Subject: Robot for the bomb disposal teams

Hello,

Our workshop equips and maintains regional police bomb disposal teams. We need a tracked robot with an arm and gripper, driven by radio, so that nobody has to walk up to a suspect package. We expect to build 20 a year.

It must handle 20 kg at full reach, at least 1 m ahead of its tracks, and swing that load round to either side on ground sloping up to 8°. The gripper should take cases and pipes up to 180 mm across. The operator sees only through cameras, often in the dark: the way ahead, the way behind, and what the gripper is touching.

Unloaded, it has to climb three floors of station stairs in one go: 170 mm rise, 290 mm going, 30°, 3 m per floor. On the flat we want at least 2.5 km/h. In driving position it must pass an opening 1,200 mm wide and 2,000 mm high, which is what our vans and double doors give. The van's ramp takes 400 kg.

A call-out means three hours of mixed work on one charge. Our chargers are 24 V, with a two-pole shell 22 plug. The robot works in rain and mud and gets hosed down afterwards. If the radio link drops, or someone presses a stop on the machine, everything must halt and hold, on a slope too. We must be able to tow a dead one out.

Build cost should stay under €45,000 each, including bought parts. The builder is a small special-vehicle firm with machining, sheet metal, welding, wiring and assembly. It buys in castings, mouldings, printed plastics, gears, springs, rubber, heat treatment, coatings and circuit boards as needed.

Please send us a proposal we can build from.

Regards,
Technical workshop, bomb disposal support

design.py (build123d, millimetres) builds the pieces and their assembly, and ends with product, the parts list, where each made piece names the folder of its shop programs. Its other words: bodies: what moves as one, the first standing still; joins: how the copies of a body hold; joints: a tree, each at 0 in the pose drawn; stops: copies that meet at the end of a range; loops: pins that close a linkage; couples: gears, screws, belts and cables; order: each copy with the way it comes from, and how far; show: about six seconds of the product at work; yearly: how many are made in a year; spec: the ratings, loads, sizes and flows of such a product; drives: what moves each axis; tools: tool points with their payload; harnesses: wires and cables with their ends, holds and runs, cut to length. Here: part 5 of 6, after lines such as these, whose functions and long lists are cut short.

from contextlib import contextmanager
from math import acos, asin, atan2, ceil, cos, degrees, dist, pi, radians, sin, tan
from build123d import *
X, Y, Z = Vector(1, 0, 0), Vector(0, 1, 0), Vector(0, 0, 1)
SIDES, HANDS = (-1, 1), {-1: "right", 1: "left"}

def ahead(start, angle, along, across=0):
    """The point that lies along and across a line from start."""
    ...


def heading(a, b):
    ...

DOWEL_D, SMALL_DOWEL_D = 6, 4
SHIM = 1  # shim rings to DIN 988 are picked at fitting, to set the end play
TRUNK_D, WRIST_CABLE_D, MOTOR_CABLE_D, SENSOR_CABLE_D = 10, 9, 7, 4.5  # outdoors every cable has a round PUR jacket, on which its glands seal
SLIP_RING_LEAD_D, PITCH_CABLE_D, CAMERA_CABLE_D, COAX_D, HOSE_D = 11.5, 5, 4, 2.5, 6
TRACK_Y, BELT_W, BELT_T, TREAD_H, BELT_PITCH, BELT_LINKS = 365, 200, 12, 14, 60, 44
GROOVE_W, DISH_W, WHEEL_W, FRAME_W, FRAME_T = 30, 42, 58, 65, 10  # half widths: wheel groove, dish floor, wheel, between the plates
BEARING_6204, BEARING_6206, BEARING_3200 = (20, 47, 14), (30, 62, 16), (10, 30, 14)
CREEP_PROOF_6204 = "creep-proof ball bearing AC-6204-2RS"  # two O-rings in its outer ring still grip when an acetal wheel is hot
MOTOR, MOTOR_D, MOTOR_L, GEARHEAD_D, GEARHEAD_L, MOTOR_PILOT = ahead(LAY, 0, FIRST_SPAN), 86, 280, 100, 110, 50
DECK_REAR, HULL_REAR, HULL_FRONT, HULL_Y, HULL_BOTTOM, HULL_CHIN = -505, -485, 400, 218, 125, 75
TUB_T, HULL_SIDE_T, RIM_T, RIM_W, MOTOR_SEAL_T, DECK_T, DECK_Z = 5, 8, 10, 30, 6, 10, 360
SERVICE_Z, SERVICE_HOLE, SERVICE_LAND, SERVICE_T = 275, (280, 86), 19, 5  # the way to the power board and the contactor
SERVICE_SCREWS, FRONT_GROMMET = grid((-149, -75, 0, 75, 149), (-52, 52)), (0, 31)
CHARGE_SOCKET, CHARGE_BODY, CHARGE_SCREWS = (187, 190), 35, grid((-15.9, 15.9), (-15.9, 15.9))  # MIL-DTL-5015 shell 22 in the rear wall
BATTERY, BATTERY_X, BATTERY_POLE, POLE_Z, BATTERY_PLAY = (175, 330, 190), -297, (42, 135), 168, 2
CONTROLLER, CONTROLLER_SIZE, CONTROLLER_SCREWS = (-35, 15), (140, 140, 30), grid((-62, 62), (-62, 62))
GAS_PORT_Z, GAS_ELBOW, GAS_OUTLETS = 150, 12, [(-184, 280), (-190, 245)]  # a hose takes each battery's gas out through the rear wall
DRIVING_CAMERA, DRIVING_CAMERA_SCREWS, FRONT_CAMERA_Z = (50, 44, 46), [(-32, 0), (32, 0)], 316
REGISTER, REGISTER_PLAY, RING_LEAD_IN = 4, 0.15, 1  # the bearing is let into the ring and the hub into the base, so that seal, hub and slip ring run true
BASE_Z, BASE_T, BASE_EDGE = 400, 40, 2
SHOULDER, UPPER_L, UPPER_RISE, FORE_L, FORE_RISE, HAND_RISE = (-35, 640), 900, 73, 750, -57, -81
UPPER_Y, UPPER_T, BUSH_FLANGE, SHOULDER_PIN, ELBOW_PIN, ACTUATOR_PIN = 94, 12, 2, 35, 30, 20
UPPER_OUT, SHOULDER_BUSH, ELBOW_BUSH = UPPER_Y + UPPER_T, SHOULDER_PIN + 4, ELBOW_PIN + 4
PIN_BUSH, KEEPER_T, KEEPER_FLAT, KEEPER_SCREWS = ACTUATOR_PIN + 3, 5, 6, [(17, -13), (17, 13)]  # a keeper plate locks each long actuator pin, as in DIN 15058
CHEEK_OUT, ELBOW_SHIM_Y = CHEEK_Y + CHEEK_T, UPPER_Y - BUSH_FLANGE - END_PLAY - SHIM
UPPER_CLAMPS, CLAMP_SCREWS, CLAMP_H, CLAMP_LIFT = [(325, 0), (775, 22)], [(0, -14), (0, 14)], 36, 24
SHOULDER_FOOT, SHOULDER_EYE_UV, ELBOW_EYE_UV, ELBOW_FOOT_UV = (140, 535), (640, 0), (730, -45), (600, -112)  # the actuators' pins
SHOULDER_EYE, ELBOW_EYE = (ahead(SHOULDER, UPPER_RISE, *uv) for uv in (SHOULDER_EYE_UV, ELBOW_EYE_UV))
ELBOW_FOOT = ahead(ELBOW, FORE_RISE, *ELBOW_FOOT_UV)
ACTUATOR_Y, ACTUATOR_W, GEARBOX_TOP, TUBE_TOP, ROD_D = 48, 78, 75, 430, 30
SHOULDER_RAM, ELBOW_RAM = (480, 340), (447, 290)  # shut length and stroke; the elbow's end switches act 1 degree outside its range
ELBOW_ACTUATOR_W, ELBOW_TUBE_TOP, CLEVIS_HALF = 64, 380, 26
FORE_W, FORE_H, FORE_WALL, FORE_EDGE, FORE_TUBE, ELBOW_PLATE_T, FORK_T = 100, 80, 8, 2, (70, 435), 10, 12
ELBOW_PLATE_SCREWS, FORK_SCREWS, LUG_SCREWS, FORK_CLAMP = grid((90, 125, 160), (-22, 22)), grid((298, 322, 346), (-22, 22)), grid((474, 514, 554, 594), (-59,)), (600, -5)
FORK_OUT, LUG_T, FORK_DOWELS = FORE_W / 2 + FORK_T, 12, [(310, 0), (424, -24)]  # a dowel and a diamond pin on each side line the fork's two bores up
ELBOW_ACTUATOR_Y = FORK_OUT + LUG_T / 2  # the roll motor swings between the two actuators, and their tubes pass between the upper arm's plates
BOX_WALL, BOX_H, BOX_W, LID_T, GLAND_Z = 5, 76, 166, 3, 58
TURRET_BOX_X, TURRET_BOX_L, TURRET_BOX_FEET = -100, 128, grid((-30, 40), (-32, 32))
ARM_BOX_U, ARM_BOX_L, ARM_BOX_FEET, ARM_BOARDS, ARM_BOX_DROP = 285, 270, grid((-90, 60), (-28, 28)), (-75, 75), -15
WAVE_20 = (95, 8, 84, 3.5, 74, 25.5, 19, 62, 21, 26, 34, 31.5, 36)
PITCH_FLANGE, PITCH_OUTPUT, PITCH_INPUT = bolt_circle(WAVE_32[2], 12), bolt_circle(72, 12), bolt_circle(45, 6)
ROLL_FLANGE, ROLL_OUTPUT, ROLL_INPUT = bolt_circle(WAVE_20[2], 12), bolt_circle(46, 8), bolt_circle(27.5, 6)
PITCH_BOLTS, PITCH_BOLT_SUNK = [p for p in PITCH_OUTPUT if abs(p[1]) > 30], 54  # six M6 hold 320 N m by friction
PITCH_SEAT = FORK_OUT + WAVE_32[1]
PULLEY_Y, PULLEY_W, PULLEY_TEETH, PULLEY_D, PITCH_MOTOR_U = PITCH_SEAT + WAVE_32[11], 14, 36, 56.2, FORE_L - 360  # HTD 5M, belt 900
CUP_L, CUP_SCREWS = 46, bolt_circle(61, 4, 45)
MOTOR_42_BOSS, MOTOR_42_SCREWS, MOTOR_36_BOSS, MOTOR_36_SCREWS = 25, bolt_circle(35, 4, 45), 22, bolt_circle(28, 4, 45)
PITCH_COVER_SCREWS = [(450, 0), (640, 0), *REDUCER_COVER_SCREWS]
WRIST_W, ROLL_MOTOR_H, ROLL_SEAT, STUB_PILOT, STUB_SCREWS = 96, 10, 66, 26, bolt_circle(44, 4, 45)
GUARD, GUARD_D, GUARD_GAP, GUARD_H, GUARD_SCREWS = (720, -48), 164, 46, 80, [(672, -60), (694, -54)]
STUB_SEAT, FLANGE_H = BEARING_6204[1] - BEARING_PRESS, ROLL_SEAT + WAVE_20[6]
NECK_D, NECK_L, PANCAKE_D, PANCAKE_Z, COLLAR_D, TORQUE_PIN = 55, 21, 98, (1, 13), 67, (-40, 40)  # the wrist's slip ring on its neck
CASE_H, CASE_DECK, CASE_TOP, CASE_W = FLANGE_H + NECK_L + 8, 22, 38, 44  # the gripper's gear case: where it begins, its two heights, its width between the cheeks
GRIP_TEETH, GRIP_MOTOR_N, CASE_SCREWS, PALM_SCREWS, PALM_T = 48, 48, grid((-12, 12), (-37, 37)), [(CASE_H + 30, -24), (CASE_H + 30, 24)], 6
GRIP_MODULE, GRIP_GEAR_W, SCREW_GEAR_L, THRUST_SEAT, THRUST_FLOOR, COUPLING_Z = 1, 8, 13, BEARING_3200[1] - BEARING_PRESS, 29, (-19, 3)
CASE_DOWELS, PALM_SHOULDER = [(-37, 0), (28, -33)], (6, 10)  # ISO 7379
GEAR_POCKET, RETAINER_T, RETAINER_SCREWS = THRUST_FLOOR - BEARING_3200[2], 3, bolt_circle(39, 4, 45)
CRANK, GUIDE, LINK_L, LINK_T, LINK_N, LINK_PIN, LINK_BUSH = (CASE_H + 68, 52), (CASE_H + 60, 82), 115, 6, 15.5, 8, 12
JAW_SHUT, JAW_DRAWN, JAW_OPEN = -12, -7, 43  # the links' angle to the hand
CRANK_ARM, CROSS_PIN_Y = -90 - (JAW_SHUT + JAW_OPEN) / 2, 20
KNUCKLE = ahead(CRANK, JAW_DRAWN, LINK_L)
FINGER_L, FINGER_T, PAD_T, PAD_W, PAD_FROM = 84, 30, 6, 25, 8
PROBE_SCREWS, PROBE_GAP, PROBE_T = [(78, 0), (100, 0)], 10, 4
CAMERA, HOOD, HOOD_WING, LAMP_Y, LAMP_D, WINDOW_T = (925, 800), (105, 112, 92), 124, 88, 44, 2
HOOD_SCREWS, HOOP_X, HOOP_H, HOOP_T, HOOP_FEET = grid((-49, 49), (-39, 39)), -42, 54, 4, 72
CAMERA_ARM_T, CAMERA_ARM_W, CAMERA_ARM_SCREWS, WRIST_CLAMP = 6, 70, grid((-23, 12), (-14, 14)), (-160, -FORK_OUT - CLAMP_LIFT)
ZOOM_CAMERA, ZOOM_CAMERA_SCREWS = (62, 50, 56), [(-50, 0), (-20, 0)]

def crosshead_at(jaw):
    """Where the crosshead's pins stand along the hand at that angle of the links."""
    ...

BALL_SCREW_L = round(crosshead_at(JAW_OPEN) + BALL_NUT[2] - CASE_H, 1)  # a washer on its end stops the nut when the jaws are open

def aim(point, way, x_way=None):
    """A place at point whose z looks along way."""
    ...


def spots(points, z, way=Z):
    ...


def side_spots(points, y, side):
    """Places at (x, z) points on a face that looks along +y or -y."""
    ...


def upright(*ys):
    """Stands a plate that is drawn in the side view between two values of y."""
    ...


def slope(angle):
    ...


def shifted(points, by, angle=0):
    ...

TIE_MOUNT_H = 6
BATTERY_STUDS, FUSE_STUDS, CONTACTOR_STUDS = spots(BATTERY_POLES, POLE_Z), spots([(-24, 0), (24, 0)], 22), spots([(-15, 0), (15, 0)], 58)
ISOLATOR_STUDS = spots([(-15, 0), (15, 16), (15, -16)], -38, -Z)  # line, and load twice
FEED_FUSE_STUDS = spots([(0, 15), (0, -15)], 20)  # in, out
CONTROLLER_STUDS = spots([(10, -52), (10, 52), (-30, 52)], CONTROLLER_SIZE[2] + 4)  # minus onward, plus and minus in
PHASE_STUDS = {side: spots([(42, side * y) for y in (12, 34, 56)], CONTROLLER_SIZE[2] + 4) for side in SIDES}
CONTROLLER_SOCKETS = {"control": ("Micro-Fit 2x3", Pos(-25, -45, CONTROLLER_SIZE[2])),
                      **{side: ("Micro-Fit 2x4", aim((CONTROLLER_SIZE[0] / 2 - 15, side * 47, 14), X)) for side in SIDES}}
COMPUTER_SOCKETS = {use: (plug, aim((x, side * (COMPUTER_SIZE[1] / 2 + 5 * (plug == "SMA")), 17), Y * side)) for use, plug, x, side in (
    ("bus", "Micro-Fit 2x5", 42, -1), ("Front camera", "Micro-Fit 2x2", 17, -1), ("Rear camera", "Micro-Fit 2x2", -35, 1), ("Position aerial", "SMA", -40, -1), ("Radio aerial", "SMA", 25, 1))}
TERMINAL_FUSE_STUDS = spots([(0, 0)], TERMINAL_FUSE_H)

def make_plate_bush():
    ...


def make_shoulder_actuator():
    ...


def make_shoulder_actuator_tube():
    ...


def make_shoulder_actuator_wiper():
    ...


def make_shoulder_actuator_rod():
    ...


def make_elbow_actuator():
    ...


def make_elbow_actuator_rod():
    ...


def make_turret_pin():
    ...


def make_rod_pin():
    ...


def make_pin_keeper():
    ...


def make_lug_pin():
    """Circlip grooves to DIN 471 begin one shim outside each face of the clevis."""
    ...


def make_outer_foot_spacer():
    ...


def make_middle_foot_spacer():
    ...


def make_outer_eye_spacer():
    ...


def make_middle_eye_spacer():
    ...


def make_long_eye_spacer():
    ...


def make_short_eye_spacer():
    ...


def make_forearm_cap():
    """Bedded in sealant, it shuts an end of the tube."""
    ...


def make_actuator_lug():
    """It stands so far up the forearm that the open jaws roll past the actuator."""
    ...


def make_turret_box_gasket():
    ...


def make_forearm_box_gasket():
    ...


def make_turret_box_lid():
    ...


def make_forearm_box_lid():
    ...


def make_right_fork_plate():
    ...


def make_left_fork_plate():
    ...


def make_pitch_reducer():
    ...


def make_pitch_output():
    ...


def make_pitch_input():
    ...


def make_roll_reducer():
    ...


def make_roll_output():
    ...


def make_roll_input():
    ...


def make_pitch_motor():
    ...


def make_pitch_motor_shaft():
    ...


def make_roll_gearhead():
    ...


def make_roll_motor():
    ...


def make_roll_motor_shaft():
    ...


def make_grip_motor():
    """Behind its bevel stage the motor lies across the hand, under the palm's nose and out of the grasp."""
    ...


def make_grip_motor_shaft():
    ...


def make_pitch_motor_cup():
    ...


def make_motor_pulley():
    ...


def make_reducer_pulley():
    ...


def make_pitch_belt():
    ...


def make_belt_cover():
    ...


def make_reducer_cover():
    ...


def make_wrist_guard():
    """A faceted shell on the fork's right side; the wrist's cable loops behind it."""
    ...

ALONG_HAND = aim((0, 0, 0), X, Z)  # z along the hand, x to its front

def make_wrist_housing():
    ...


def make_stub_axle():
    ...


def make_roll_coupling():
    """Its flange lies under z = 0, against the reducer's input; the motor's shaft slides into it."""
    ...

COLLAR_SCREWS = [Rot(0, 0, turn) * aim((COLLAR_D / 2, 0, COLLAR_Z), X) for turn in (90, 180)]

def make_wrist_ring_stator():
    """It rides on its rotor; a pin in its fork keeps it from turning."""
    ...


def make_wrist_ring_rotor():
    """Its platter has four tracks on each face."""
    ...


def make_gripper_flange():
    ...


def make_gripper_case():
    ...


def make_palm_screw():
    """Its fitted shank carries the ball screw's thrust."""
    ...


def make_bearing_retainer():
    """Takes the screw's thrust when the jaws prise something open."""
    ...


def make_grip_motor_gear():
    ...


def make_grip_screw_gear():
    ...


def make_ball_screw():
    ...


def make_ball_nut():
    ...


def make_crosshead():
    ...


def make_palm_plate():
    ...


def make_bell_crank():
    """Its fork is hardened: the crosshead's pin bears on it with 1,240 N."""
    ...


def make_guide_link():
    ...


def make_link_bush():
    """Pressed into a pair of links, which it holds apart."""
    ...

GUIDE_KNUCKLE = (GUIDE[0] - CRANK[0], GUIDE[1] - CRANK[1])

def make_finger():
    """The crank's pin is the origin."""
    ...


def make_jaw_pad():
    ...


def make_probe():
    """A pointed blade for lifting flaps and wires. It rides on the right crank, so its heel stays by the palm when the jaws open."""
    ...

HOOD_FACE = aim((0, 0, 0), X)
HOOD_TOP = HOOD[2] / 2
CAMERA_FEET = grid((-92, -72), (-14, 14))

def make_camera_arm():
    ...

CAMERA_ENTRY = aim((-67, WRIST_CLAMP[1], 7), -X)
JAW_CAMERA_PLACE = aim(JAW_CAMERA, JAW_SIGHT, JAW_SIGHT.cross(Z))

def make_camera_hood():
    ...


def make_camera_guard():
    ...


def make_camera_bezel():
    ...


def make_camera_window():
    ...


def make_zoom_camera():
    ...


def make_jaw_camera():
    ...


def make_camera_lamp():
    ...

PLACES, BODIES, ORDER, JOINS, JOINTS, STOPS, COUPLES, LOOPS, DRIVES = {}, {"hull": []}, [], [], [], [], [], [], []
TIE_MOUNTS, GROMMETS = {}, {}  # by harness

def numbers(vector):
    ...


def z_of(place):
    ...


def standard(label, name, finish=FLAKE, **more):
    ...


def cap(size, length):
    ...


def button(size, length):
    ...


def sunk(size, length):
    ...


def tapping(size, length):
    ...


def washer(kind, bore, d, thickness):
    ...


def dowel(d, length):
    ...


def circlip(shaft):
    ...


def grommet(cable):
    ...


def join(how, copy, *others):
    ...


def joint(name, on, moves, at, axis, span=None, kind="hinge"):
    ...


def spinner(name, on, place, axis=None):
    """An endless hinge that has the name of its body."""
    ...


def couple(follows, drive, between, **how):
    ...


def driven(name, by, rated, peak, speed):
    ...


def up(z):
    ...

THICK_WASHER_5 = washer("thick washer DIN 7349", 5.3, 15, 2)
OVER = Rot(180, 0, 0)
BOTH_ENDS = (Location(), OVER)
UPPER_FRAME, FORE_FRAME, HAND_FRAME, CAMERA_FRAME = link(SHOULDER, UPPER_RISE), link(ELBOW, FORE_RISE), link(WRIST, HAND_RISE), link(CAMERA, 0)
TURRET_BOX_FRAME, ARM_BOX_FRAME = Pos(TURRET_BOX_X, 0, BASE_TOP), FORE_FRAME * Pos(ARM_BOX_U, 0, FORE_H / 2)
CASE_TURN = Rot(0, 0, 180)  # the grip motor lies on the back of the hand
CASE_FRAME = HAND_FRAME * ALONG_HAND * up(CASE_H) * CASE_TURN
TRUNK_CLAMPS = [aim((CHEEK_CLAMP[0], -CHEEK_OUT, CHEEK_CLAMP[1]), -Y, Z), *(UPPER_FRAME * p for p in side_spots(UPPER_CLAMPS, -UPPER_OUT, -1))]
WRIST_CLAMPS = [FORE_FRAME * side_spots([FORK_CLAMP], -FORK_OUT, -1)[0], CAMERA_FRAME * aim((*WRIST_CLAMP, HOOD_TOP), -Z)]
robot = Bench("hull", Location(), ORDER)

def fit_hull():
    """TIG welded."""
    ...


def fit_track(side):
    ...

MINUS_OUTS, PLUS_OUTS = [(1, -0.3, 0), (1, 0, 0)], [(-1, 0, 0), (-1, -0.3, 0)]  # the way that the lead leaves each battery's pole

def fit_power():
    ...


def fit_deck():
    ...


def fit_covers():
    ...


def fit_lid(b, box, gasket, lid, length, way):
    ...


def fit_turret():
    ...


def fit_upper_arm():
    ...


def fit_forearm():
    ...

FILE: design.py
def fit_actuators(name, parts, ram, shut, stroke, foot, eye, y, motor_side, foot_body, way):
    """Two actuators side by side, whose rods push on the upper arm. Gives the fixed and the moving part of one."""
    rise, length = heading(foot, eye), dist(foot, eye)
    barrels, rods = f"{name} actuators", f"{name} rods"
    places = [aim((foot[0], side * y, foot[1]), slope(rise), slope(rise + 90 * motor_side)) for side in SIDES]
    for place in places:
        unit = robot.unit([*((part, barrels) for part in parts), (ram, rods, up(length))], place, way, 600)
    joint(barrels, foot_body, barrels, (foot[0], y, foot[1]), -Y, [-73, 33] if foot_body == "turret" else [-3, 8])  # their swing over the axis's whole range
    joint(rods, barrels, rods, places[1].position, slope(rise), [round(shut - length, 1), round(shut + stroke - length, 1)], "slide")
    LOOPS.append({"between": [rods, "upper arm"], "at": numbers((eye[0], y, eye[1])), "axis": [0, 1, 0]})
    return [unit[0], unit[-1]]


def fit_pin(b, pin, half, rise):
    """The keeper lies square under a line of that rise."""
    k = b.at(Rot(0, 0, 90 - rise))
    k.put(pin, way=-Z)
    k.put(make_pin_keeper, up(half), [X * 6, Z * 100])
    k.put_all(cap(5, 16), spots(KEEPER_SCREWS, half + KEEPER_T))


def on_pin(point, body, y=0):
    return robot.at(side_spots([point], y, 1)[0], body)


def fit_shoulder_drive():
    parts = make_shoulder_actuator, make_shoulder_actuator_tube, make_shoulder_actuator_wiper
    pair = fit_actuators("shoulder", parts, make_shoulder_actuator_rod, *SHOULDER_RAM, SHOULDER_FOOT, SHOULDER_EYE, ACTUATOR_Y, -1, "turret", X)
    for b, pin, half, rise, outer, middle in ((on_pin(SHOULDER_FOOT, "turret"), make_turret_pin, CHEEK_OUT, 0, make_outer_foot_spacer, make_middle_foot_spacer),
                                              (on_pin(SHOULDER_EYE, "upper arm"), make_rod_pin, UPPER_OUT, UPPER_RISE, make_outer_eye_spacer, make_middle_eye_spacer)):
        b.put(middle, way=X)
        b.put_all(outer, BOTH_ENDS, X)
        fit_pin(b, pin, half, rise)
    driven("shoulder", pair, 1120, 1400, 6.7)  # 2 x 6,000 N on a lever of 94 mm, 152 at full reach; one actuator is named for the pair, with its mean speed


def fit_elbow_drive():
    pair = fit_actuators("elbow", [make_elbow_actuator], make_elbow_actuator_rod, *ELBOW_RAM, ELBOW_FOOT, ELBOW_EYE, ELBOW_ACTUATOR_Y, 1, "forearm", slope(FORE_RISE))
    b, way = on_pin(ELBOW_EYE, "upper arm"), Vector(ahead((0, 0), -90 - UPPER_RISE, 1))
    b.put(make_long_eye_spacer, way=way)
    b.put_all(make_short_eye_spacer, BOTH_ENDS, way)
    fit_pin(b, make_rod_pin, UPPER_OUT, UPPER_RISE)
    driven("elbow", pair, 960, 1200, 7.7)  # 2 x 6,000 N on a lever of 80 mm at the least; one actuator is named for the pair, with its mean speed


def fit_fork(arm, plate, side):
    """A plate of the wrist's fork, with the lug of that side's actuator."""
    ys = [side * y for y in (FORE_W / 2, FORK_OUT, FORK_OUT + LUG_T)]
    arm.locating_pins("Forearm tube-1", side_spots(FORK_DOWELS, ys[0] - side * FORE_WALL, side), FORE_WALL, 10)
    arm.put(plate, upright(*ys[:2]), Y * side)
    arm.put_all(cap(8, 20), side_spots(FORK_SCREWS, ys[1], side))
    with arm.at(upright(*ys[1:])).aside(f"{HANDS[side]} lug", Y, 300) as b:
        join("press", b.put(make_actuator_lug), b.put(make_plate_bush, Pos(*ELBOW_FOOT_UV)))
    arm.put_all(washer("ISO7089 M8", 8.4, 16, 1.6), side_spots(LUG_SCREWS, ys[2], side))
    arm.put_all(cap(8, 25), side_spots(LUG_SCREWS, ys[2] + 1.6 * side, side))
    b, clip_way = on_pin(ELBOW_FOOT, "elbow actuators", side * ELBOW_ACTUATOR_Y).at(Rot(0, 0, 90)), [Z * 35, X * 300]
    pin = b.put(make_lug_pin, way=Z * side)
    for end in BOTH_ENDS:
        b.at(end).put(washer("shim ring", ACTUATOR_PIN, 28, SHIM), up(CLEVIS_HALF), clip_way)
        join("snap", b.at(end).put(circlip(ACTUATOR_PIN), up(CLEVIS_HALF + SHIM), clip_way), pin)


PITCH_MOTOR_FRAME = FORE_FRAME * aim((PITCH_MOTOR_U, FORK_OUT, 0), Y)


def fit_wrist():
    arm, hand = robot.at(FORE_FRAME, "forearm"), robot.at(HAND_FRAME, "wrist")
    fit_fork(arm, make_left_fork_plate, 1)
    r = arm.at(aim((FORE_L, PITCH_SEAT, 0), -Y))
    _, pitch_output, pitch_input = r.unit([(make_pitch_reducer, "forearm"), (make_pitch_output, "wrist", Rot(0, 0, HAND_RISE - FORE_RISE)), (make_pitch_input, "pitch input")], way=-Z)
    r.put_all(cap(5, 20), spots(PITCH_FLANGE, 0, -Z))
    p = arm.at(aim((FORE_L, PULLEY_Y, 0), Y), "pitch input")
    large = p.put(make_reducer_pulley)
    p.put_all(cap(4, 18), spots(PITCH_INPUT, PULLEY_W))
    m = robot.at(PITCH_MOTOR_FRAME, "forearm")
    with m.aside("pitch motor", Z) as b:
        b.put(make_pitch_motor_cup)
        pitch_motor = b.unit([(make_pitch_motor, "forearm"), (make_pitch_motor_shaft, "pitch motor shaft")], up(CUP_L - 4), -Z)
        b.put_all(cap(3, 10), spots(MOTOR_42_SCREWS, CUP_L))
    m.put_all(cap(4, 16), spots(CUP_SCREWS, 5))
    join("glue", arm.put(make_forearm_cap, aim((FORE_TUBE[1], 0, 0), X), [X * 30, Z * 300]), "Forearm tube-1")
    small = m.at(body="pitch motor shaft").put(make_motor_pulley, up(PULLEY_Y - FORK_OUT))
    join("glue", small, pitch_motor[1])  # retaining compound; the flat carries the torque
    belt = arm.put(make_pitch_belt, upright(PULLEY_Y + PULLEY_W / 2), "wound")  # it is endless, and goes on together with the reducer's pulley
    for cover in (make_belt_cover, make_reducer_cover):
        arm.put(cover, aim((0, FORK_OUT, 0), Y))
    arm.put_all(cap(4, 20), side_spots(PITCH_COVER_SCREWS, FORK_OUT + 10, 1))
    with hand.aside("wrist", -Y) as b:
        housing = b.put(make_wrist_housing)
        join("press", b.bearing(CREEP_PROOF_6204, BEARING_6204, aim((0, BEARING_6204[2] - WRIST_W / 2, 0), -Y), "forearm", "wrist")[1], housing)
        a = b.at(ALONG_HAND)
        roll_motor = a.unit([(make_roll_motor, "wrist"), (make_roll_gearhead, "wrist"), (make_roll_motor_shaft, "roll input")], up(ROLL_MOTOR_H), -Z)[1:]
        a.put_all(cap(3, 10), spots(MOTOR_42_SCREWS, ROLL_MOTOR_H + 5))
        with a.at(up(ROLL_SEAT)).aside("roll reducer", Z) as c:
            _, roll_output, roll_input = c.unit([(make_roll_reducer, "wrist"), (make_roll_output, "gripper"), (make_roll_input, "roll input")])
            c = c.at(up(-WAVE_20[11]), "roll input")
            c.put(make_roll_coupling, way=-Z)  # it slides off the motor's flat with the reducer
            c.put_all(cap(3, 8), spots(ROLL_INPUT, -4, -Z))
        a.put_all(cap(3, 14), spots(ROLL_FLANGE, ROLL_SEAT + WAVE_20[1]))
        join("press", a.put(dowel(SMALL_DOWEL_D, 35), Pos(*TORQUE_PIN, ROLL_SEAT - 10)), housing)
        f = a.at(up(FLANGE_H), "gripper")
        with f.aside("wrist slip ring", Z) as s:
            s.put(make_gripper_flange, CASE_TURN)
            s.unit([(make_wrist_ring_rotor, "gripper"), (make_wrist_ring_stator, "wrist")], way=-Z)
            for place in COLLAR_SCREWS:
                s.put(standard("Set screw M4x6", "ISO4026 M4x6"), place)
        f.put_all(cap(4, 30), spots(ROLL_OUTPUT, CASE_H - FLANGE_H - 4.5))
    hand.put_all(cap(6, 50), side_spots(PITCH_BOLTS, PITCH_BOLT_SUNK - WRIST_W / 2, -1))
    fit_fork(arm, make_right_fork_plate, -1)
    arm.put(make_stub_axle, aim((FORE_L, -FORK_OUT, 0), Y), -Y)
    arm.put_all(button(5, 16), side_spots(shifted(STUB_SCREWS, (FORE_L, 0)), -FORK_OUT - 5, -1))
    arm.put(make_wrist_guard, upright(-FORK_OUT))
    arm.put_all(cap(5, 20), side_spots(GUARD_SCREWS, -FORK_OUT - 10, -1))
    straight = FORE_RISE - HAND_RISE
    joint("wrist pitch", "forearm", "wrist", HAND_FRAME.position, -Y, [straight - 95, straight + 75])  # the camera and the forearm limit it upward, the elbow's actuators downward
    joint("wrist roll", "wrist", "gripper", CASE_FRAME.position, slope(HAND_RISE))
    spinner("pitch input", "forearm", r.frame)
    spinner("pitch motor shaft", "forearm", PITCH_MOTOR_FRAME, -Y)
    spinner("roll input", "wrist", a.frame)
    couple("pitch input", "wrist pitch", [pitch_input, pitch_output], ratio=-100, unit=True)
    couple("pitch motor shaft", "pitch input", [small, large], belt=belt)
    couple("roll input", "wrist roll", [roll_input, roll_output], ratio=-80, unit=True)
    driven("wrist pitch", pitch_motor, 137, 200, 7.2)
    driven("wrist roll", roll_motor, 32, 50, 28)

def fit_gripper():
    g, hand = robot.at(CASE_FRAME, "gripper"), robot.at(HAND_FRAME, "gripper")
    cross, motor_at = crosshead_at(JAW_DRAWN), Pos(GRIP_MOTOR_N, 0, CASE_DECK) * OVER
    for pin in g.put_all(dowel(SMALL_DOWEL_D, 16), spots(CASE_DOWELS, -8)):
        join("press", pin, "Gripper flange-1")
    with g.aside("gripper drive", Z) as b:
        case = b.put(make_gripper_case)
        join("press", b.bearing("double-row angular ball bearing 3200-2RS", BEARING_3200, up(THRUST_FLOOR) * OVER, "grip screw", "gripper")[1], case)
        r = b.at(up(GEAR_POCKET) * OVER)
        r.put(make_bearing_retainer)
        r.put_all(sunk(4, 10), spots(RETAINER_SCREWS, RETAINER_T))
        with b.aside("ball screw", Z) as s:
            screw, ball_nut = s.unit([(make_ball_screw, "grip screw"), (make_ball_nut, "crosshead", up(cross - CASE_H))])
            c = s.at(up(cross - CASE_H), "crosshead")
            head = c.put(make_crosshead)
            join("glue", head, ball_nut)  # strong thread lock, as the screw's torque turns both ways
            for pin in c.put_all(standard(f"Hardened dowel {LINK_PIN}x40", "hardened parallel pin ISO 8734 8 m6 x 40", "ground steel", material="bearing steel"), [aim((-20, side * CROSS_PIN_Y, 0), X) for side in SIDES]):
                join("press", pin, head)
        s = b.at(up(BALL_SCREW_L), "grip screw")
        stop = s.put(THICK_WASHER_5)
        s.put(button(5, 12), up(2))  # a key in its head holds the ball screw while the gear is screwed on
        s = b.at(up(2), "grip screw")
        screw_gear = s.put(make_grip_screw_gear, way=-Z)
        s.put(THICK_WASHER_5, OVER)
        s.put(button(5, 12), OVER * up(2))
        mesh = Rot(0, 0, 180 / GRIP_TEETH)
        motor = b.unit([(make_grip_motor, "gripper"), (make_grip_motor_shaft, "grip motor shaft", mesh)], motor_at, Z)
        b.at(motor_at).put_all(cap(3, 10), spots(MOTOR_36_SCREWS, 5))
        motor_gear = b.at(motor_at * mesh, "grip motor shaft").put(make_grip_motor_gear, up(CASE_DECK - 10))
        join("glue", motor_gear, motor[1])  # retaining compound; the flat carries the torque
    g.put_all(washer("ISO7089 M5", 5.3, 10, 1), spots(CASE_SCREWS, CASE_DECK))
    g.put_all(cap(5, 30), spots(CASE_SCREWS, CASE_DECK + 1))
    for side, flip in zip(SIDES, (OVER, Location())):
        crank, guide, finger = (f"{HANDS[side]} {part}" for part in ("crank", "guide link", "finger"))
        with hand.at(flip).aside(finger, Vector(ahead((0, 0), JAW_DRAWN + CRANK_ARM, -1))) as b:
            f = b.at(Pos(*KNUCKLE), finger)
            tip = f.put(make_finger)
            join("glue", f.put(make_jaw_pad, up(-PAD_W / 2), -Y), tip)
            for pin in f.put_all(dowel(LINK_PIN, 45), spots([(0, 0), GUIDE_KNUCKLE], -22.5)):
                join("press", pin, tip)
            for body, pivot, piece in ((crank, CRANK, make_bell_crank), (guide, GUIDE, make_guide_link)):
                pair = b.at(Pos(*pivot) * Rot(0, 0, JAW_DRAWN), body)
                first = pair.put(piece, up(-LINK_N - LINK_T), -Z)
                join("press", pair.put(make_link_bush), first, pair.put(piece, up(LINK_N)))
                joint(body, "gripper", body, pair.frame.position, z_of(pair.frame), [JAW_SHUT - JAW_DRAWN - 1, JAW_OPEN - JAW_DRAWN + 1])
        joint(finger, crank, finger, f.frame.position, z_of(f.frame), [JAW_DRAWN - JAW_OPEN - 1, JAW_DRAWN - JAW_SHUT + 1])
        axis = numbers(z_of(f.frame))
        LOOPS.append({"between": [guide, finger], "at": numbers((f.frame * Pos(*GUIDE_KNUCKLE)).position), "axis": axis})
        LOOPS.append({"between": [crank, "crosshead"], "at": numbers((b.frame * Pos(cross, CROSS_PIN_Y)).position), "axis": axis, "type": "slot",
                      "along": b.way(Vector(ahead((0, 0), JAW_DRAWN + CRANK_ARM, 1)))})
    for end in BOTH_ENDS:
        hand.at(end).put(make_palm_plate, up(CASE_W / 2), [Z, X * 300])
        hand.at(end).put_all(make_palm_screw, spots(PALM_SCREWS, CASE_W / 2 + PALM_T))
    for pin in hand.put_all(dowel(LINK_PIN, 60), spots([(h, side * y) for h, y in (CRANK, GUIDE) for side in SIDES], -30)):
        join("press", pin, "Palm plate-1", "Palm plate-2")
    tool, face = hand.at(OVER * Pos(*CRANK) * Rot(0, 0, JAW_DRAWN), "right crank"), -LINK_N - LINK_T
    tool.put_all(washer("spacer sleeve", 4.3, 10, PROBE_GAP), spots(PROBE_SCREWS, face, -Z))
    tool.put(make_probe, up(face - PROBE_GAP - PROBE_T), -Z)
    tool.put_all(button(4, 20), spots(PROBE_SCREWS, face - PROBE_GAP - PROBE_T, -Z))
    joint("jaws", "gripper", "crosshead", (HAND_FRAME * Pos(cross, 0)).position, slope(HAND_RISE), [round(crosshead_at(a) - cross, 2) for a in (JAW_SHUT, JAW_OPEN)], "slide")
    STOPS.append({"joint": "jaws", "at": JOINTS[-1]["range"][1], "between": [ball_nut, stop]})  # the jaws take their zero here, at a fifth of their force
    spinner("grip screw", "gripper", CASE_FRAME)
    spinner("grip motor shaft", "gripper", CASE_FRAME * Pos(GRIP_MOTOR_N, 0))
    couple("grip screw", "jaws", [screw, ball_nut], ratio=-360 / 4, unit=True)
    couple("grip motor shaft", "grip screw", [motor_gear, screw_gear], ratio=-1)
    driven("jaws", motor, 4400, 5500, 4)  # 33 mm here open the jaws by 205; 4,400 N are 600 N at each pad


def fit_camera():
    c = robot.at(CAMERA_FRAME, "wrist")
    c.put(make_camera_arm, way=X)
    robot.at(HAND_FRAME, "wrist").put_all(cap(5, 12), spots(CAMERA_ARM_SCREWS, WRIST_W / 2 + CAMERA_ARM_T))
    with c.aside("wrist camera", X) as b:
        hood = b.put(make_camera_hood)
        GROMMETS["Wrist"] = b.put(grommet(PITCH_CABLE_D), CAMERA_ENTRY, travel=40)
        b.put(make_zoom_camera, way=X)
        b.put_all(cap(4, 12), spots(ZOOM_CAMERA_SCREWS, 5 - HOOD_TOP, -Z))
        join("glue", b.put(make_jaw_camera, JAW_CAMERA_PLACE), hood)
        f = b.at(HOOD_FACE)
        for lamp in f.put_all(make_camera_lamp, spots([(-LAMP_Y, 0), (LAMP_Y, 0)], -32)):
            join("glue", lamp, hood)
        join("glue", f.put(make_camera_window), hood)  # bedded in silicone
        f.put(make_camera_bezel)
        f.put_all(tapping(2.9, 13), spots(HOOD_SCREWS, LID_T))
        b.put(make_camera_guard, Pos(HOOP_X, 0, HOOD_TOP))
        b.put_all(tapping(4.2, 13), spots([(HOOP_X, side * HOOP_FEET) for side in SIDES], HOOD_TOP + HOOP_T))
    c.put_all(tapping(4.2, 16), spots(CAMERA_FEET, HOOD_TOP + CAMERA_ARM_T))


fit_hull()
for track_side in SIDES:
    fit_track(track_side)
fit_power()
fit_deck()
TURRET_GLAND_COPIES = fit_turret()
fit_covers()
fit_upper_arm()
fit_shoulder_drive()
ARM_GLAND_COPIES = fit_forearm()
fit_elbow_drive()
fit_wrist()
fit_gripper()
fit_camera()
TRUNK_CLAMP_COPIES = [robot.at(body=body).cable_clamp(TRUNK_D, place) for body, place in zip(("turret", "upper arm", "upper arm"), TRUNK_CLAMPS)]
WRIST_CLAMP_COPIES = [robot.at(body=body).cable_clamp(WRIST_CABLE_D, place) for body, place in zip(("forearm", "wrist"), WRIST_CLAMPS)]
fit_lid(robot.at(TURRET_BOX_FRAME, "turret"), "Turret box-1", make_turret_box_gasket, make_turret_box_lid, TURRET_BOX_L, [Z * 20, -X * 80, Z * 300])
fit_lid(robot.at(ARM_BOX_FRAME, "forearm"), "Forearm box-1", make_forearm_box_gasket, make_forearm_box_lid, ARM_BOX_L, Z)


# ================================================================ Wiring
# Rails
#   BATTERY   24 V, 100 A  two 12 V batteries in series, each with a 125 A fuse on its plus pole, through the main fuse and the isolator; the charging socket lies between these two
#   SWITCHED  24 V, 100 A  BATTERY through the contactor, whose coil is fed through the stop button: traction controller
#   DRIVE     24 V, 35 A   SWITCHED through the 40 A arm breaker and the power board: by the slip ring and the trunk to axis boards 2, 3 and 4
#   TURRET    24 V, 10 A   from behind the arm breaker through F1: axis board 1
#   LOGIC     24 V, 3 A    BATTERY through a 30 A fuse and F2: computer, cameras, contactor coil, and each board's 5 V and 3.3 V
# Loads                                       driver or input          harness
#   traction motors 61 A, brakes, encoders    traction controller      Right traction, Left traction
#   turret motor 6.5 A, brake, SSI encoder    axis board 1, J3         Turret motor
#   shoulder actuators 8 A, brakes, encoders  axis board 2, J1 and J3  Right shoulder, Left shoulder
#   elbow actuators 8 A, brakes, encoders     axis board 3, J1 and J3  Right elbow, Left elbow
#   angle sensors of shoulder and elbow       axis boards 2 and 3, J6  Shoulder angle, Elbow angle
#   pitch motor 2.8 A, brake, SSI encoder     axis board 4, J3         Pitch motor
#   roll motor 2.5 A, brake, SSI encoder      axis board 4, J2         Wrist
#   grip motor 1.5 A, brake, encoder          axis board 4, J1         Wrist, then through the flat slip ring by Grip motor
#   wrist camera, its lamps, jaw camera       axis board 4, J5         Wrist, Right lamp, Left lamp, Jaw camera
#   driving cameras and aerials               computer                 Front camera, Rear camera, Position aerial, Radio aerial
#   stop button, contactor coil               power board, J5 and J6   Control, Coil
# RUN is the computer's watchdog output, which falls on a remote stop, on loss of link and at 21 V. ENABLE is RUN through the stop button's second contact.
# The gates and brake outputs of the traction controller and of every axis board hang on ENABLE: either stop sets all brakes at once, and nothing generates.
# The contactor, which needs RUN and the button's first contact, opens after that. Before each precharge the computer reads back that SWITCHED is dead.
# The arm's brakes are held off from their drives' rail, each through a 0.5 A fuse.
# The four axis boards share a limit of 35 A, which slows the axes and leaves them their force; shoulder and elbow at their ratings draw 33 A.
# If the arm breaker trips all the same, a remote stop resets it.
# A traction motor takes 37 A at its rating and 61 A on stairs. The controller draws 70 A at the most, at which the robot climbs them at 1 km/h,
# and gives way to the arm so that all together stay within 100 A.
HARNESSES = []
HERE = Location()
FINE, SSI_CABLE = "AWG26 flex", "10x0.14 PUR robot cable with power cores and two screened twisted pairs"


class Harness:
    """Points and ways are given in the frame that comes with them."""

    def __init__(self, name, after):
        self.ends, self.holds, self.runs, self.wires, self.cables = {}, {}, [], [], []
        HARNESSES.append({"name": name, "after": after, **vars(self)})
        self.mounts = TIE_MOUNTS.get(name, [])

    def plug(self, name, board, ref, **more):
        self.ends[name] = {"board": board, "ref": ref, "keyed": f"label {ref}", **more}

    def end(self, name, on, by, at, out, frame=HERE, row=None, **more):
        self.ends[name] = {"on": on, "by": by, "at": led(frame, at)[0], "out": robot.at(frame).way(out), **({"row": robot.at(frame).way(row)} if row else {}), **more}

    def socket(self, name, on, frame, by, place):
        self.end(name, on, by, (0, 0, 0), Z, frame * place, X)

    def ring(self, name, on, stud, out):
        self.end(name, on, "ring M6", stud.position, Vector(out).normalized(), row=z_of(stud), **({"after": on} if on == "Main fuse-1" else {}))

    def hold(self, name, at, along, frame=HERE, **how):
        self.holds[name] = {**how, "at": led(frame, at)[0], "along": robot.at(frame).way(along)}

    def strip(self, name, on, at, along, frame):
        self.ends[name] = {"on": on, "by": "strip", "at": led(frame, at)[0], "along": robot.at(frame).way(along)}

    def gland(self, name, copy):
        """The jacket ends just inside the box. Gives the run from there out to the gland's seal."""
        self.strip(f"{name} strip", copy, (0, 0, -11), Z, place_of(copy))
        self.hold(name, (0, 0, 17), Z, place_of(copy), by=copy)
        return [f"{name} strip", 28, name]

    def grommet(self, **more):
        copy = GROMMETS[HARNESSES[-1]["name"]]
        self.hold("grommet", (0, 0, 0), Z, place_of(copy), by=copy, **more)

    def clamp(self, name, copy):
        self.hold(name, (0, 0, CLAMP_LIFT), X, place_of(copy), by=copy)

    def ties(self, d):
        for k, copy in enumerate(self.mounts, 1):
            self.hold(f"tie {k}", (0, 0, TIE_MOUNT_H + d / 2), X, place_of(copy), tie=copy)

    def run(self, *via, **how):
        self.runs.append({"via": [numbers(v) if isinstance(v, tuple) else v for v in via], **how})

    def connect(self, start, end, cores):
        """Each core: net, its pin at the start and at the end, wire, amps."""
        self.wires.extend([net, f"{start}.{a}", f"{end}.{b}", wire, amps] for net, a, b, wire, amps in cores)

    def cable(self, kind, d, start, end, cores):
        """The same cores in one jacket."""
        cores = [[net, str(a), str(b), f"{wire.split()[-1]} {wire.split()[0]}", amps] for net, a, b, wire, amps in cores]
        self.cables.append({"kind": kind, "d": d, "from": start, "to": end, "cores": cores})


def led(frame, *points):
    return [numbers((frame * Pos(*point)).position) for point in points]


def place_of(copy):
    label, number = copy.rsplit("-", 1)
    return PLACES[label][int(number) - 1]


def motor_cores(n, wire, amps, absolute=False):
    """Motor, brake and encoder on channel n of an axis board. An absolute encoder's SSI clock and data are two screened RS-422 pairs."""
    encoder = ([(f"CLOCK_P{n}", 4, "yellow"), (f"CLOCK_N{n}", 10, "green"), (f"DATA_P{n}", 5, "white"), (f"DATA_N{n}", 11, "grey")] if absolute else
               [(f"ENC_A{n}", 2, "white"), (f"ENC_B{n}", 3, "grey")])
    return counted([("+5V", 1, f"{FINE} orange", 0.1), *((net, pin, f"{FINE} {colour}", 0.02) for net, pin, colour in encoder), ("GND", 6, f"{FINE} black", 0.1),
                    (f"MOTOR_A{n}", 7, f"{wire} brown", amps), (f"BRAKE_FEED{n}", 8, f"{FINE} brown", 0.25), (f"BRAKE{n}", 9, f"{FINE} violet", 0.25), (f"MOTOR_B{n}", 12, f"{wire} black", amps)])


def counted(ways):
    """From a board's pins to cores that are counted from 1."""
    return [(net, pin, k, *rest) for k, (net, pin, *rest) in enumerate(ways, 1)]


def onward(cores):
    return [(net, k, k, *rest) for net, _, k, *rest in cores]


def straight_through(cores):
    return [(net, pin, pin, *rest) for net, pin, _, *rest in cores]


BUS_SIGNALS = [("LOGIC", 6, "AWG24 flex orange", 1), ("GND", 15, "AWG24 flex black", 1), ("CANH", 8, f"{FINE} yellow", 0.05), ("CANL", 17, f"{FINE} green", 0.05),
               ("VIDEO", 9, f"{FINE} white", 0.02), ("VIDEO_RET", 18, f"{FINE} grey", 0.02)]  # in the arm's cables CAN and video are screened pairs, whose drain is this GND
CAMERA_CORES = [(net, pin, pin, f"{FINE} {colour}", 0.25) for pin, (net, colour) in enumerate(zip(("+12V", "GND", "VIDEO", "VIDEO_RET"), ("red", "black", "white", "grey")), 1)]


def bus_cores(drive, amps, pairs=5, wire="AWG18 flex"):
    power = [(net, first + k, f"{wire} {colour}", round(amps / pairs, 1)) for net, first, colour in ((drive, 1, "red"), ("GND", 10, "black")) for k in range(pairs)]
    return counted([*power, ("ENABLE", 7, f"{FINE} blue", 0.01), *BUS_SIGNALS])


def signal_cores(count):
    return [(net, pin, pin, *rest) for pin, (net, _, *rest) in enumerate(BUS_SIGNALS[:count], 1)]


def terminals(label, studs):
    return lambda k, number=1: (f"{label}-{number}", place_of(f"{label}-{number}") * studs[k])


def wire_supply():
    battery, fuse, isolator = terminals("Battery", BATTERY_STUDS), terminals("Main fuse", FUSE_STUDS), terminals("Isolator", ISOLATOR_STUDS)
    contactor, controller, feed = terminals("Contactor", CONTACTOR_STUDS), terminals("Traction controller", CONTROLLER_STUDS), terminals("Feed fuse", FEED_FUSE_STUDS)
    plus_pole, breaker = terminals("Terminal fuse", TERMINAL_FUSE_STUDS), terminals("Arm breaker", FEED_FUSE_STUDS)
    second = lambda on, stud: (on, stud * up(1.2))  # a lug that lies on another
    for name, net, amps, start, start_out, via, end, end_out in (
            ("Battery link", "MIDDLE", 100, battery(0), MINUS_OUTS[0], [73, (-297, -145, 308)], plus_pole(0, 2), PLUS_OUTS[1]),
            ("Battery plus", "PLUS", 100, plus_pole(0), PLUS_OUTS[0], [166, (-405, 136, 316), (-440, 152, 340), (-440, 142, 376)], fuse(0), Y),
            ("Battery minus", "GND", 100, battery(0, 2), MINUS_OUTS[1], [385, (-120, 134, 302), (-60, 160, 290), (-25, 170, 250), (-62, 150, 208), (-78, 108, 190)], controller(2), (-0.3, 1, 0)),  # its loop lets the front battery slide under the hatch
            ("Fuse lead", "FUSED", 100, fuse(1), (0.4, 1, 0), [210, (-374, 142, 375), (-366, 170, 335), (-335, 197, 312), "tie 1", 191, "tie 2", 191, "tie 3", 225, (215, 178, 268)], isolator(0), -X),
            ("Isolator lead", "BATTERY", 100, isolator(2), -Y, [190, (310, 76, 270), (300, 100, 212)], contactor(1), X),
            ("Contactor lead", "SWITCHED", 100, contactor(0), -X, [246, (140, 118, 218), (50, 120, 218), (-4, 104, 190)], controller(1), (0.5, 1, 0)),
            ("Drive tap", "SWITCHED", 35, second(*contactor(0)), -Y, [173, (210, 75, 195), (218, 15, 172), (245, -17, 166)], breaker(0), -X),
            ("Logic tap", "BATTERY", 3, isolator(1), -Y, [225, (346, 76, 280), (358, 70, 212), (328, 85, 170)], feed(0), X)):
        h = Harness(name, HULL_WIRED)
        h.ring("a", *start, start_out)
        h.ring("b", *end, end_out)
        h.ties(7.6)
        h.run("a", *via, "b", dressed=True)
        h.connect("a", "b", [(net, 1, 1, f"16 mm2 silicone {'black' if net == 'GND' else 'red'}", amps)])
    for name, net, colour, z, via, stud, out in (
            ("Charge plus", "FUSED", "red", 8, [254, (-428, 188, 215), (-416, 188, 290), (-410, 166, 345), (-404, 138, 382)], fuse(1), (-0.35, 1, 0)),
            ("Charge minus", "GND", "black", -8, [96, "tie 1", 131, "tie 2", 131, "tie 3", 166, (-55, 182, 172), (-46, 125, 176)], controller(2), (0.35, 1, 0))):
        h = Harness(name, HULL_WIRED)
        h.end("socket", "Charging socket-1", "lead", (HULL_REAR + 22, CHARGE_SOCKET[0], CHARGE_SOCKET[1] + z), X)
        h.ring("stud", *second(*stud), out)
        h.ties(7.6)
        h.run("socket", *via, "stud", dressed=True)
        h.connect("socket", "stud", [(net, 1, 1, f"16 mm2 silicone {colour}", 20)])
    h = Harness("Board feed", HULL_WIRED)
    h.plug("board", "Power board-1", "J1", out=numbers(Z))
    h.ring("plus", *breaker(1), X)
    h.ring("minus", *controller(0), (0.5, -1, 0))
    h.ring("logic", *feed(1), X)
    h.run("plus", 186, (320, -52, 185), (305, -68, 232), (268, -86, 240), "board", dressed=True)
    h.run("minus", 349, (0, -62, 200), (95, -80, 246), (210, -94, 254), "board", dressed=True)
    h.run("logic", 314, (330, 35, 170), (345, -40, 200), (310, -90, 250), (272, -96, 250), "board", dressed=True)
    for end, net, pin, colour, amps in (("plus", "SWITCHED", 1, "red", 35), ("minus", "GND", 2, "black", 38), ("logic", "BATTERY", 3, "orange", 3)):
        h.connect(end, "board", [(net, 1, pin, f"6 mm2 silicone {colour}", amps)])
    for k, via in enumerate(([85], [275, (-297, -197, 268)]), 1):
        h = Harness(f"Gas hose {k}", HULL_WIRED)
        h.end("battery", f"Battery-{k}", "fitting", (-GAS_ELBOW / 2, -(BATTERY[1] + GAS_ELBOW) / 2, GAS_PORT_Z), -X, Pos(place_of(f"Battery-{k}").position))
        h.end("outlet", f"Gas outlet-{k}", "fitting", (0, 0, -14), -Z, place_of(f"Gas outlet-{k}"))
        h.run("battery", *via, "outlet")
        h.cables.append({"kind": "PVC hose 6x4", "d": HOSE_D, "from": "battery", "to": "outlet"})


def wire_hull():
    controller = "Traction controller-1", place_of("Traction controller-1")
    for side in SIDES:  # the leads are long enough to draw a track unit out by 70 mm
        y, phase = side * (TRACK_Y + FRAME_W - MOTOR_L), terminals("Traction controller", PHASE_STUDS[side])
        h = Harness(f"{HANDS[side]} traction".capitalize(), HULL_WIRED)
        for k, (net, colour) in enumerate(zip("UVW", ("yellow", "green", "blue"))):
            on, stud = phase(k)
            x = MOTOR[0] + 20 * (1 - k)
            h.end(f"motor {net}", f"Traction motor-{SIDES.index(side) + 1}", "lead", (x, y, MOTOR[1] - 8), -Y * side)
            h.ring(net, on, stud, X)
            h.run(f"motor {net}", 262 - 15 * side - 42 * k, (x + 35, y - 52 * side, 182), (x + 25, stud.position.Y - 8 * side, 180), net, dressed=True)
            h.connect(f"motor {net}", net, [(net, 1, 1, f"10 mm2 silicone {colour}", 61)])
        h.end("motor", f"Traction motor-{SIDES.index(side) + 1}", "lead", (MOTOR[0], y, MOTOR[1] - 30), -Y * side, pitch=1.5)
        h.socket("feedback", *controller, *CONTROLLER_SOCKETS[side])
        h.run("motor", 205 - 15 * side, (125, y - 60 * side, 158), (105, CONTROLLER[1] + 35 * side, 158), "feedback", cover="sleeve")
        ways = zip(("+5V", "HALL_U", "HALL_V", "HALL_W", "GND", "BRAKE+", "BRAKE-"), ("orange", "yellow", "green", "blue", "black", "brown", "violet"))
        h.connect("motor", "feedback", [(net, pin, pin, f"{FINE} {colour}", 0.5) for pin, (net, colour) in enumerate(ways, 1)])
    h = Harness("Traction control", HULL_WIRED)
    h.plug("board", "Power board-1", "J7")
    h.socket("controller", *controller, *CONTROLLER_SOCKETS["control"])
    h.run("board", 385, (185, -142, 215), (40, -125, 235), (-50, -50, 215), "controller", cover="twisted")
    h.connect("board", "controller", signal_cores(4) + [("ENABLE", 5, 5, "AWG24 flex blue", 0.05)])
    h = Harness("Coil", HULL_WIRED)
    h.plug("board", "Power board-1", "J6")
    h.end("coil", "Contactor-1", "lead", (0, -27, 20), -Y, place_of("Contactor-1"))
    h.run("board", 285, (278, -120, 195), (268, -66, 185), (250, -10, 152), (232, 55, 156), "coil", cover="twisted")
    h.connect("board", "coil", [("STOP", 1, 1, "AWG24 red", 0.25), ("COIL", 2, 2, "AWG24 black", 0.25)])
    h = Harness("Turret bus", HULL_WIRED)
    h.plug("board", "Power board-1", "J3")
    h.plug("axis", "Axis board-1", "J4")
    h.run("board", 265, (150, -120, 222), (30, -135, 222), "axis", cover="braid")
    h.connect("board", "axis", straight_through(bus_cores("TURRET>DRIVE", 7, 3)[:-2]))
    h = Harness("Turret motor", HULL_WIRED)
    h.plug("axis", "Axis board-1", "J3")
    h.end("motor", "Turret motor-1", "lead", (75, -12, -38), -Y, place_of("Turret motor-1"), pitch=1)
    h.run("axis", 310, (30, -85, 212), (110, -68, 180), (195, -62, 220), "motor")
    h.cable(SSI_CABLE, MOTOR_CABLE_D, "axis", "motor", motor_cores(3, "AWG16 flex", 6.5, True))
    h = Harness("Slip ring feed", HULL_WIRED)
    h.plug("board", "Power board-1", "J2")
    h.end("ring", "Slip ring stator-1", "lead", (0, 0, 0), -Z, place_of("Slip ring stator-1"), pitch=1)
    h.ties(SLIP_RING_LEAD_D)
    h.run("board", 110, "tie 1", 205, (20, -30, 232), "ring", cover="twisted")
    h.connect("board", "ring", bus_cores("SWITCHED", 35, wire="AWG16 flex"))


def wire_computer():
    """The leads to the rear box lie in loops: it lifts by 250 mm before a plug has to come out."""
    computer = "Computer-1", place_of("Computer-1")
    h = Harness("Control", HULL_WIRED)
    h.plug("bus", "Power board-1", "J4")
    h.plug("loop", "Power board-1", "J5")
    h.socket("computer", *computer, *COMPUTER_SOCKETS["bus"])
    h.end("stop", "Stop button-1", "ferrule", (0, 0, -40), -Z, place_of("Stop button-1"), X, pitch=5)
    h.hold("front", (190, -170, 225), (-0.3, -0.4, 0.87))
    h.hold("rear", (-215, -175, 318), -X)
    h.ties(5)
    h.run("bus", 70, "front")
    h.run("loop", 85, "front")
    h.run("front", 110, "tie 1", 132, "tie 2", 132, "tie 3", 100, "rear", cover="twisted")
    h.run("rear", 240, (-270, -150, 336), (-315, -140, 365), (-325, -100, 384), "computer", cover="twisted")
    h.run("rear", 700, (-235, -110, 330), (-240, 40, 334), (-300, 70, 342), (-420, 30, 340), (-440, 75, 340), (-350, 112, 342), (-328, 142, 348), "stop", cover="twisted")
    h.connect("bus", "computer", signal_cores(6) + [("RUN", 7, 7, f"{FINE} blue", 0.06), ("STOP_SENSE", 8, 8, f"{FINE} violet", 0.01),
                                                    ("CHARGE", 9, 9, f"{FINE} brown", 0.01), ("RAIL_SENSE", 10, 10, f"{FINE} red", 0.01)])
    h.connect("loop", "stop", [("LOGIC", 1, 1, "AWG24 flex orange", 0.3), ("STOP", 2, 2, "AWG24 flex red", 0.3), ("RUN", 3, 3, "AWG24 flex violet", 0.06), ("ENABLE", 4, 4, "AWG24 flex blue", 0.06)])
    for name, camera, after, via in (
            ("Front camera", "Driving camera-2", HULL_WIRED, [18, "grommet", 298, (370, -10, 308), (330, -170, 316), "tie 1", 132, "tie 2", 132, "tie 3", 132, "tie 4", 345, (-270, -160, 336), (-335, -145, 365), (-348, -100, 384)]),
            ("Rear camera", "Driving camera-1", "Computer-1", [132, (-404, -30, 513), (-404, -30, 476), "grommet", 310, (-442, -42, 402), (-472, -56, 394), (-488, 0, 385), (-478, 62, 381), (-425, 74, 381)])):
        h = Harness(name, after)
        h.end("camera", camera, "lead", (0, SERVICE_Z + FRONT_GROMMET[1] - FRONT_CAMERA_Z, 4 - DRIVING_CAMERA[2]), -Z, place_of(camera), pitch=1)
        h.socket("computer", *computer, *COMPUTER_SOCKETS[name])
        h.grommet(after=camera)  # the lead is drawn through as the camera goes in
        h.ties(CAMERA_CABLE_D)
        h.run("camera", *via, "computer")
        h.cable("4x0.14 PUR robot cable in two twisted pairs", CAMERA_CABLE_D, "camera", "computer", CAMERA_CORES)
    for name, z, via in (
            ("Position aerial", 0, [320, (-398, -160, 386), (-450, -158, 380), (-480, -120, 382), (-462, -82, 396), (-436, -112, 396), (-412, -106, 382)]),
            ("Radio aerial", -20, [295, "grommet", 400, (-296, 52, 394), (-288, 0, 404), (-286, -48, 400), (-272, -40, 374), (-272, 68, 374), (-300, 102, 378), (-334, 94, 381)])):
        h = Harness(name, "Computer-1")
        h.end("aerial", f"{name}-1", "lead", (0, 0, z), -Z, place_of(f"{name}-1"))
        h.socket("computer", *computer, *COMPUTER_SOCKETS[name])
        if name in GROMMETS:
            h.grommet(after=f"{name}-1")
        h.run("aerial", *via, "computer")
        h.cables.append({"kind": "coax RG316", "d": COAX_D, "from": "aerial", "to": "computer", "amps": 0.1})


def wire_actuator(name, board, n, gland_copy, actuator, at, out, after, inside, outside):
    h, cores = Harness(name.capitalize(), after), motor_cores(n, "AWG16 flex", 8)
    h.plug("axis", board, f"J{n}", fitted_in_place=True)
    h.end("motor", actuator, "lead", at, out, place_of(actuator), Y, pitch=1)
    h.ties(6)
    h.run("axis", *inside, "gland strip")
    h.run(*h.gland("gland", gland_copy), *outside, "motor")
    h.connect("axis", "gland strip", cores)
    h.cable("8x0.14 PUR robot cable with power cores", MOTOR_CABLE_D, "gland strip", "motor", onward(cores))


def wire_sensor(name, board, gland_copy, sensor, at, out, after, inside, outside):
    h = Harness(name, after)
    cores = [(net, pin, pin, f"AWG24 flex {colour}", 0.03) for pin, (net, colour) in enumerate(zip(("+5V", "ANGLE", "GND"), ("orange", "white", "black")), 1)]
    h.plug("axis", board, "J6", fitted_in_place=True)
    h.end("sensor", sensor, "lead", at, out, place_of(sensor), Z.cross(out), pitch=1.4)
    h.ties(SENSOR_CABLE_D)
    h.run("axis", *inside, "gland strip", cover="twisted")
    h.run(*h.gland("gland", gland_copy), *outside, "sensor")
    h.connect("axis", "gland strip", cores)
    h.cable("3x0.25 screened PUR robot cable", SENSOR_CABLE_D, "gland strip", "sensor", cores)


SHOULDER_LOOPS = {  # each actuator's lead crosses to the far gland, one loop inside the other
    "right": [305, (72, 25, 468), (101, -55, 491)],
    "left": [350, (85, -30, 457), (109, 61, 475)]}


def wire_arm():
    for side in SIDES:
        hand, k = HANDS[side], SIDES.index(side) + 1
        wire_actuator(f"{hand} shoulder", "Axis board-2", 2 + side, TURRET_GLAND_COPIES[HANDS[-side]], f"Shoulder actuator-{k}", (-32, 25 * side, 60), slope(240), ARM_WIRED,
                      [36], SHOULDER_LOOPS[hand])
        wire_actuator(f"{hand} elbow", "Axis board-3", 2 + side, ARM_GLAND_COPIES[hand], f"Elbow actuator-{k}", (-22, -23 * side, GEARBOX_TOP), Z, ARM_WIRED,
                      [78, "tie 1", 67], [335, *led(FORE_FRAME, (305, 84 * side, -56), (420, 98 * side, -82))])
    wire_sensor("Shoulder angle", "Axis board-2", TURRET_GLAND_COPIES["sensor"], "Angle sensor-1", (22, 0, 11), X, ARM_WIRED, [38], [120, (-105, 138, 502), "tie 1", 85])
    wire_sensor("Elbow angle", "Axis board-3", ARM_GLAND_COPIES["sensor"], "Angle sensor-2", (0, 22, 13), Y, ARM_WIRED,
                [162, *led(ARM_BOX_FRAME, (-65, -40, 44), (-90, 20, 48))], [270, *led(FORE_FRAME, (160, 138, 100), (40, 125, 65))])
    h = Harness("Slip ring lead", ARM_WIRED)
    h.end("ring", "Slip ring rotor-1", "lead", (0, 0, BASE_Z + REGISTER), Z, pitch=1)
    h.plug("axis", "Axis board-2", "J5", fitted_in_place=True)
    h.hold("seal", (0, 0, MOTOR_SEAL_T / 2), Z, place_of("Lead seal-1"), by="Lead seal-1")
    h.run("ring", 34, "seal", 205, (-6, 0, 482), (-45, 0, 494), (-105, 18, 502), "axis", cover="twisted")
    h.connect("axis", "ring", bus_cores("DRIVE", 35, wire="AWG16 flex"))
    h, cores = Harness("Trunk", ARM_WIRED), bus_cores("DRIVE", 24)
    h.plug("turret", "Axis board-2", "J4", fitted_in_place=True)
    h.plug("forearm", "Axis board-3", "J5", fitted_in_place=True)
    for k, copy in enumerate(TRUNK_CLAMP_COPIES, 1):
        h.clamp(f"clamp {k}", copy)
    h.run("turret", 57, "gland 1 strip")
    h.run(*h.gland("gland 1", TURRET_GLAND_COPIES["trunk"]), 160, (-105, -145, 500), "clamp 1", 410, (-40, -150, 670), "clamp 2", 453, "clamp 3",
          500, (170, -135, 1520), (230, -115, 1610), (315, -70, 1550), *reversed(h.gland("gland 2", ARM_GLAND_COPIES["trunk"])))
    h.run("gland 2 strip", 107, "forearm")
    h.connect("turret", "gland 1 strip", cores)
    h.cable("17x0.5 screened PUR robot cable with ten power cores and two screened twisted pairs", TRUNK_D, "gland 1 strip", "gland 2 strip", onward(cores))
    h.connect("forearm", "gland 2 strip", cores)
    h = Harness("Forearm bus", ARM_WIRED)
    h.plug("rear", "Axis board-3", "J4")
    h.plug("front", "Axis board-4", "J4")
    h.run("rear", 185, *led(ARM_BOX_FRAME, (36, 22, 64)), "front", cover="twisted")
    h.connect("rear", "front", straight_through(bus_cores("DRIVE", 7.5)))
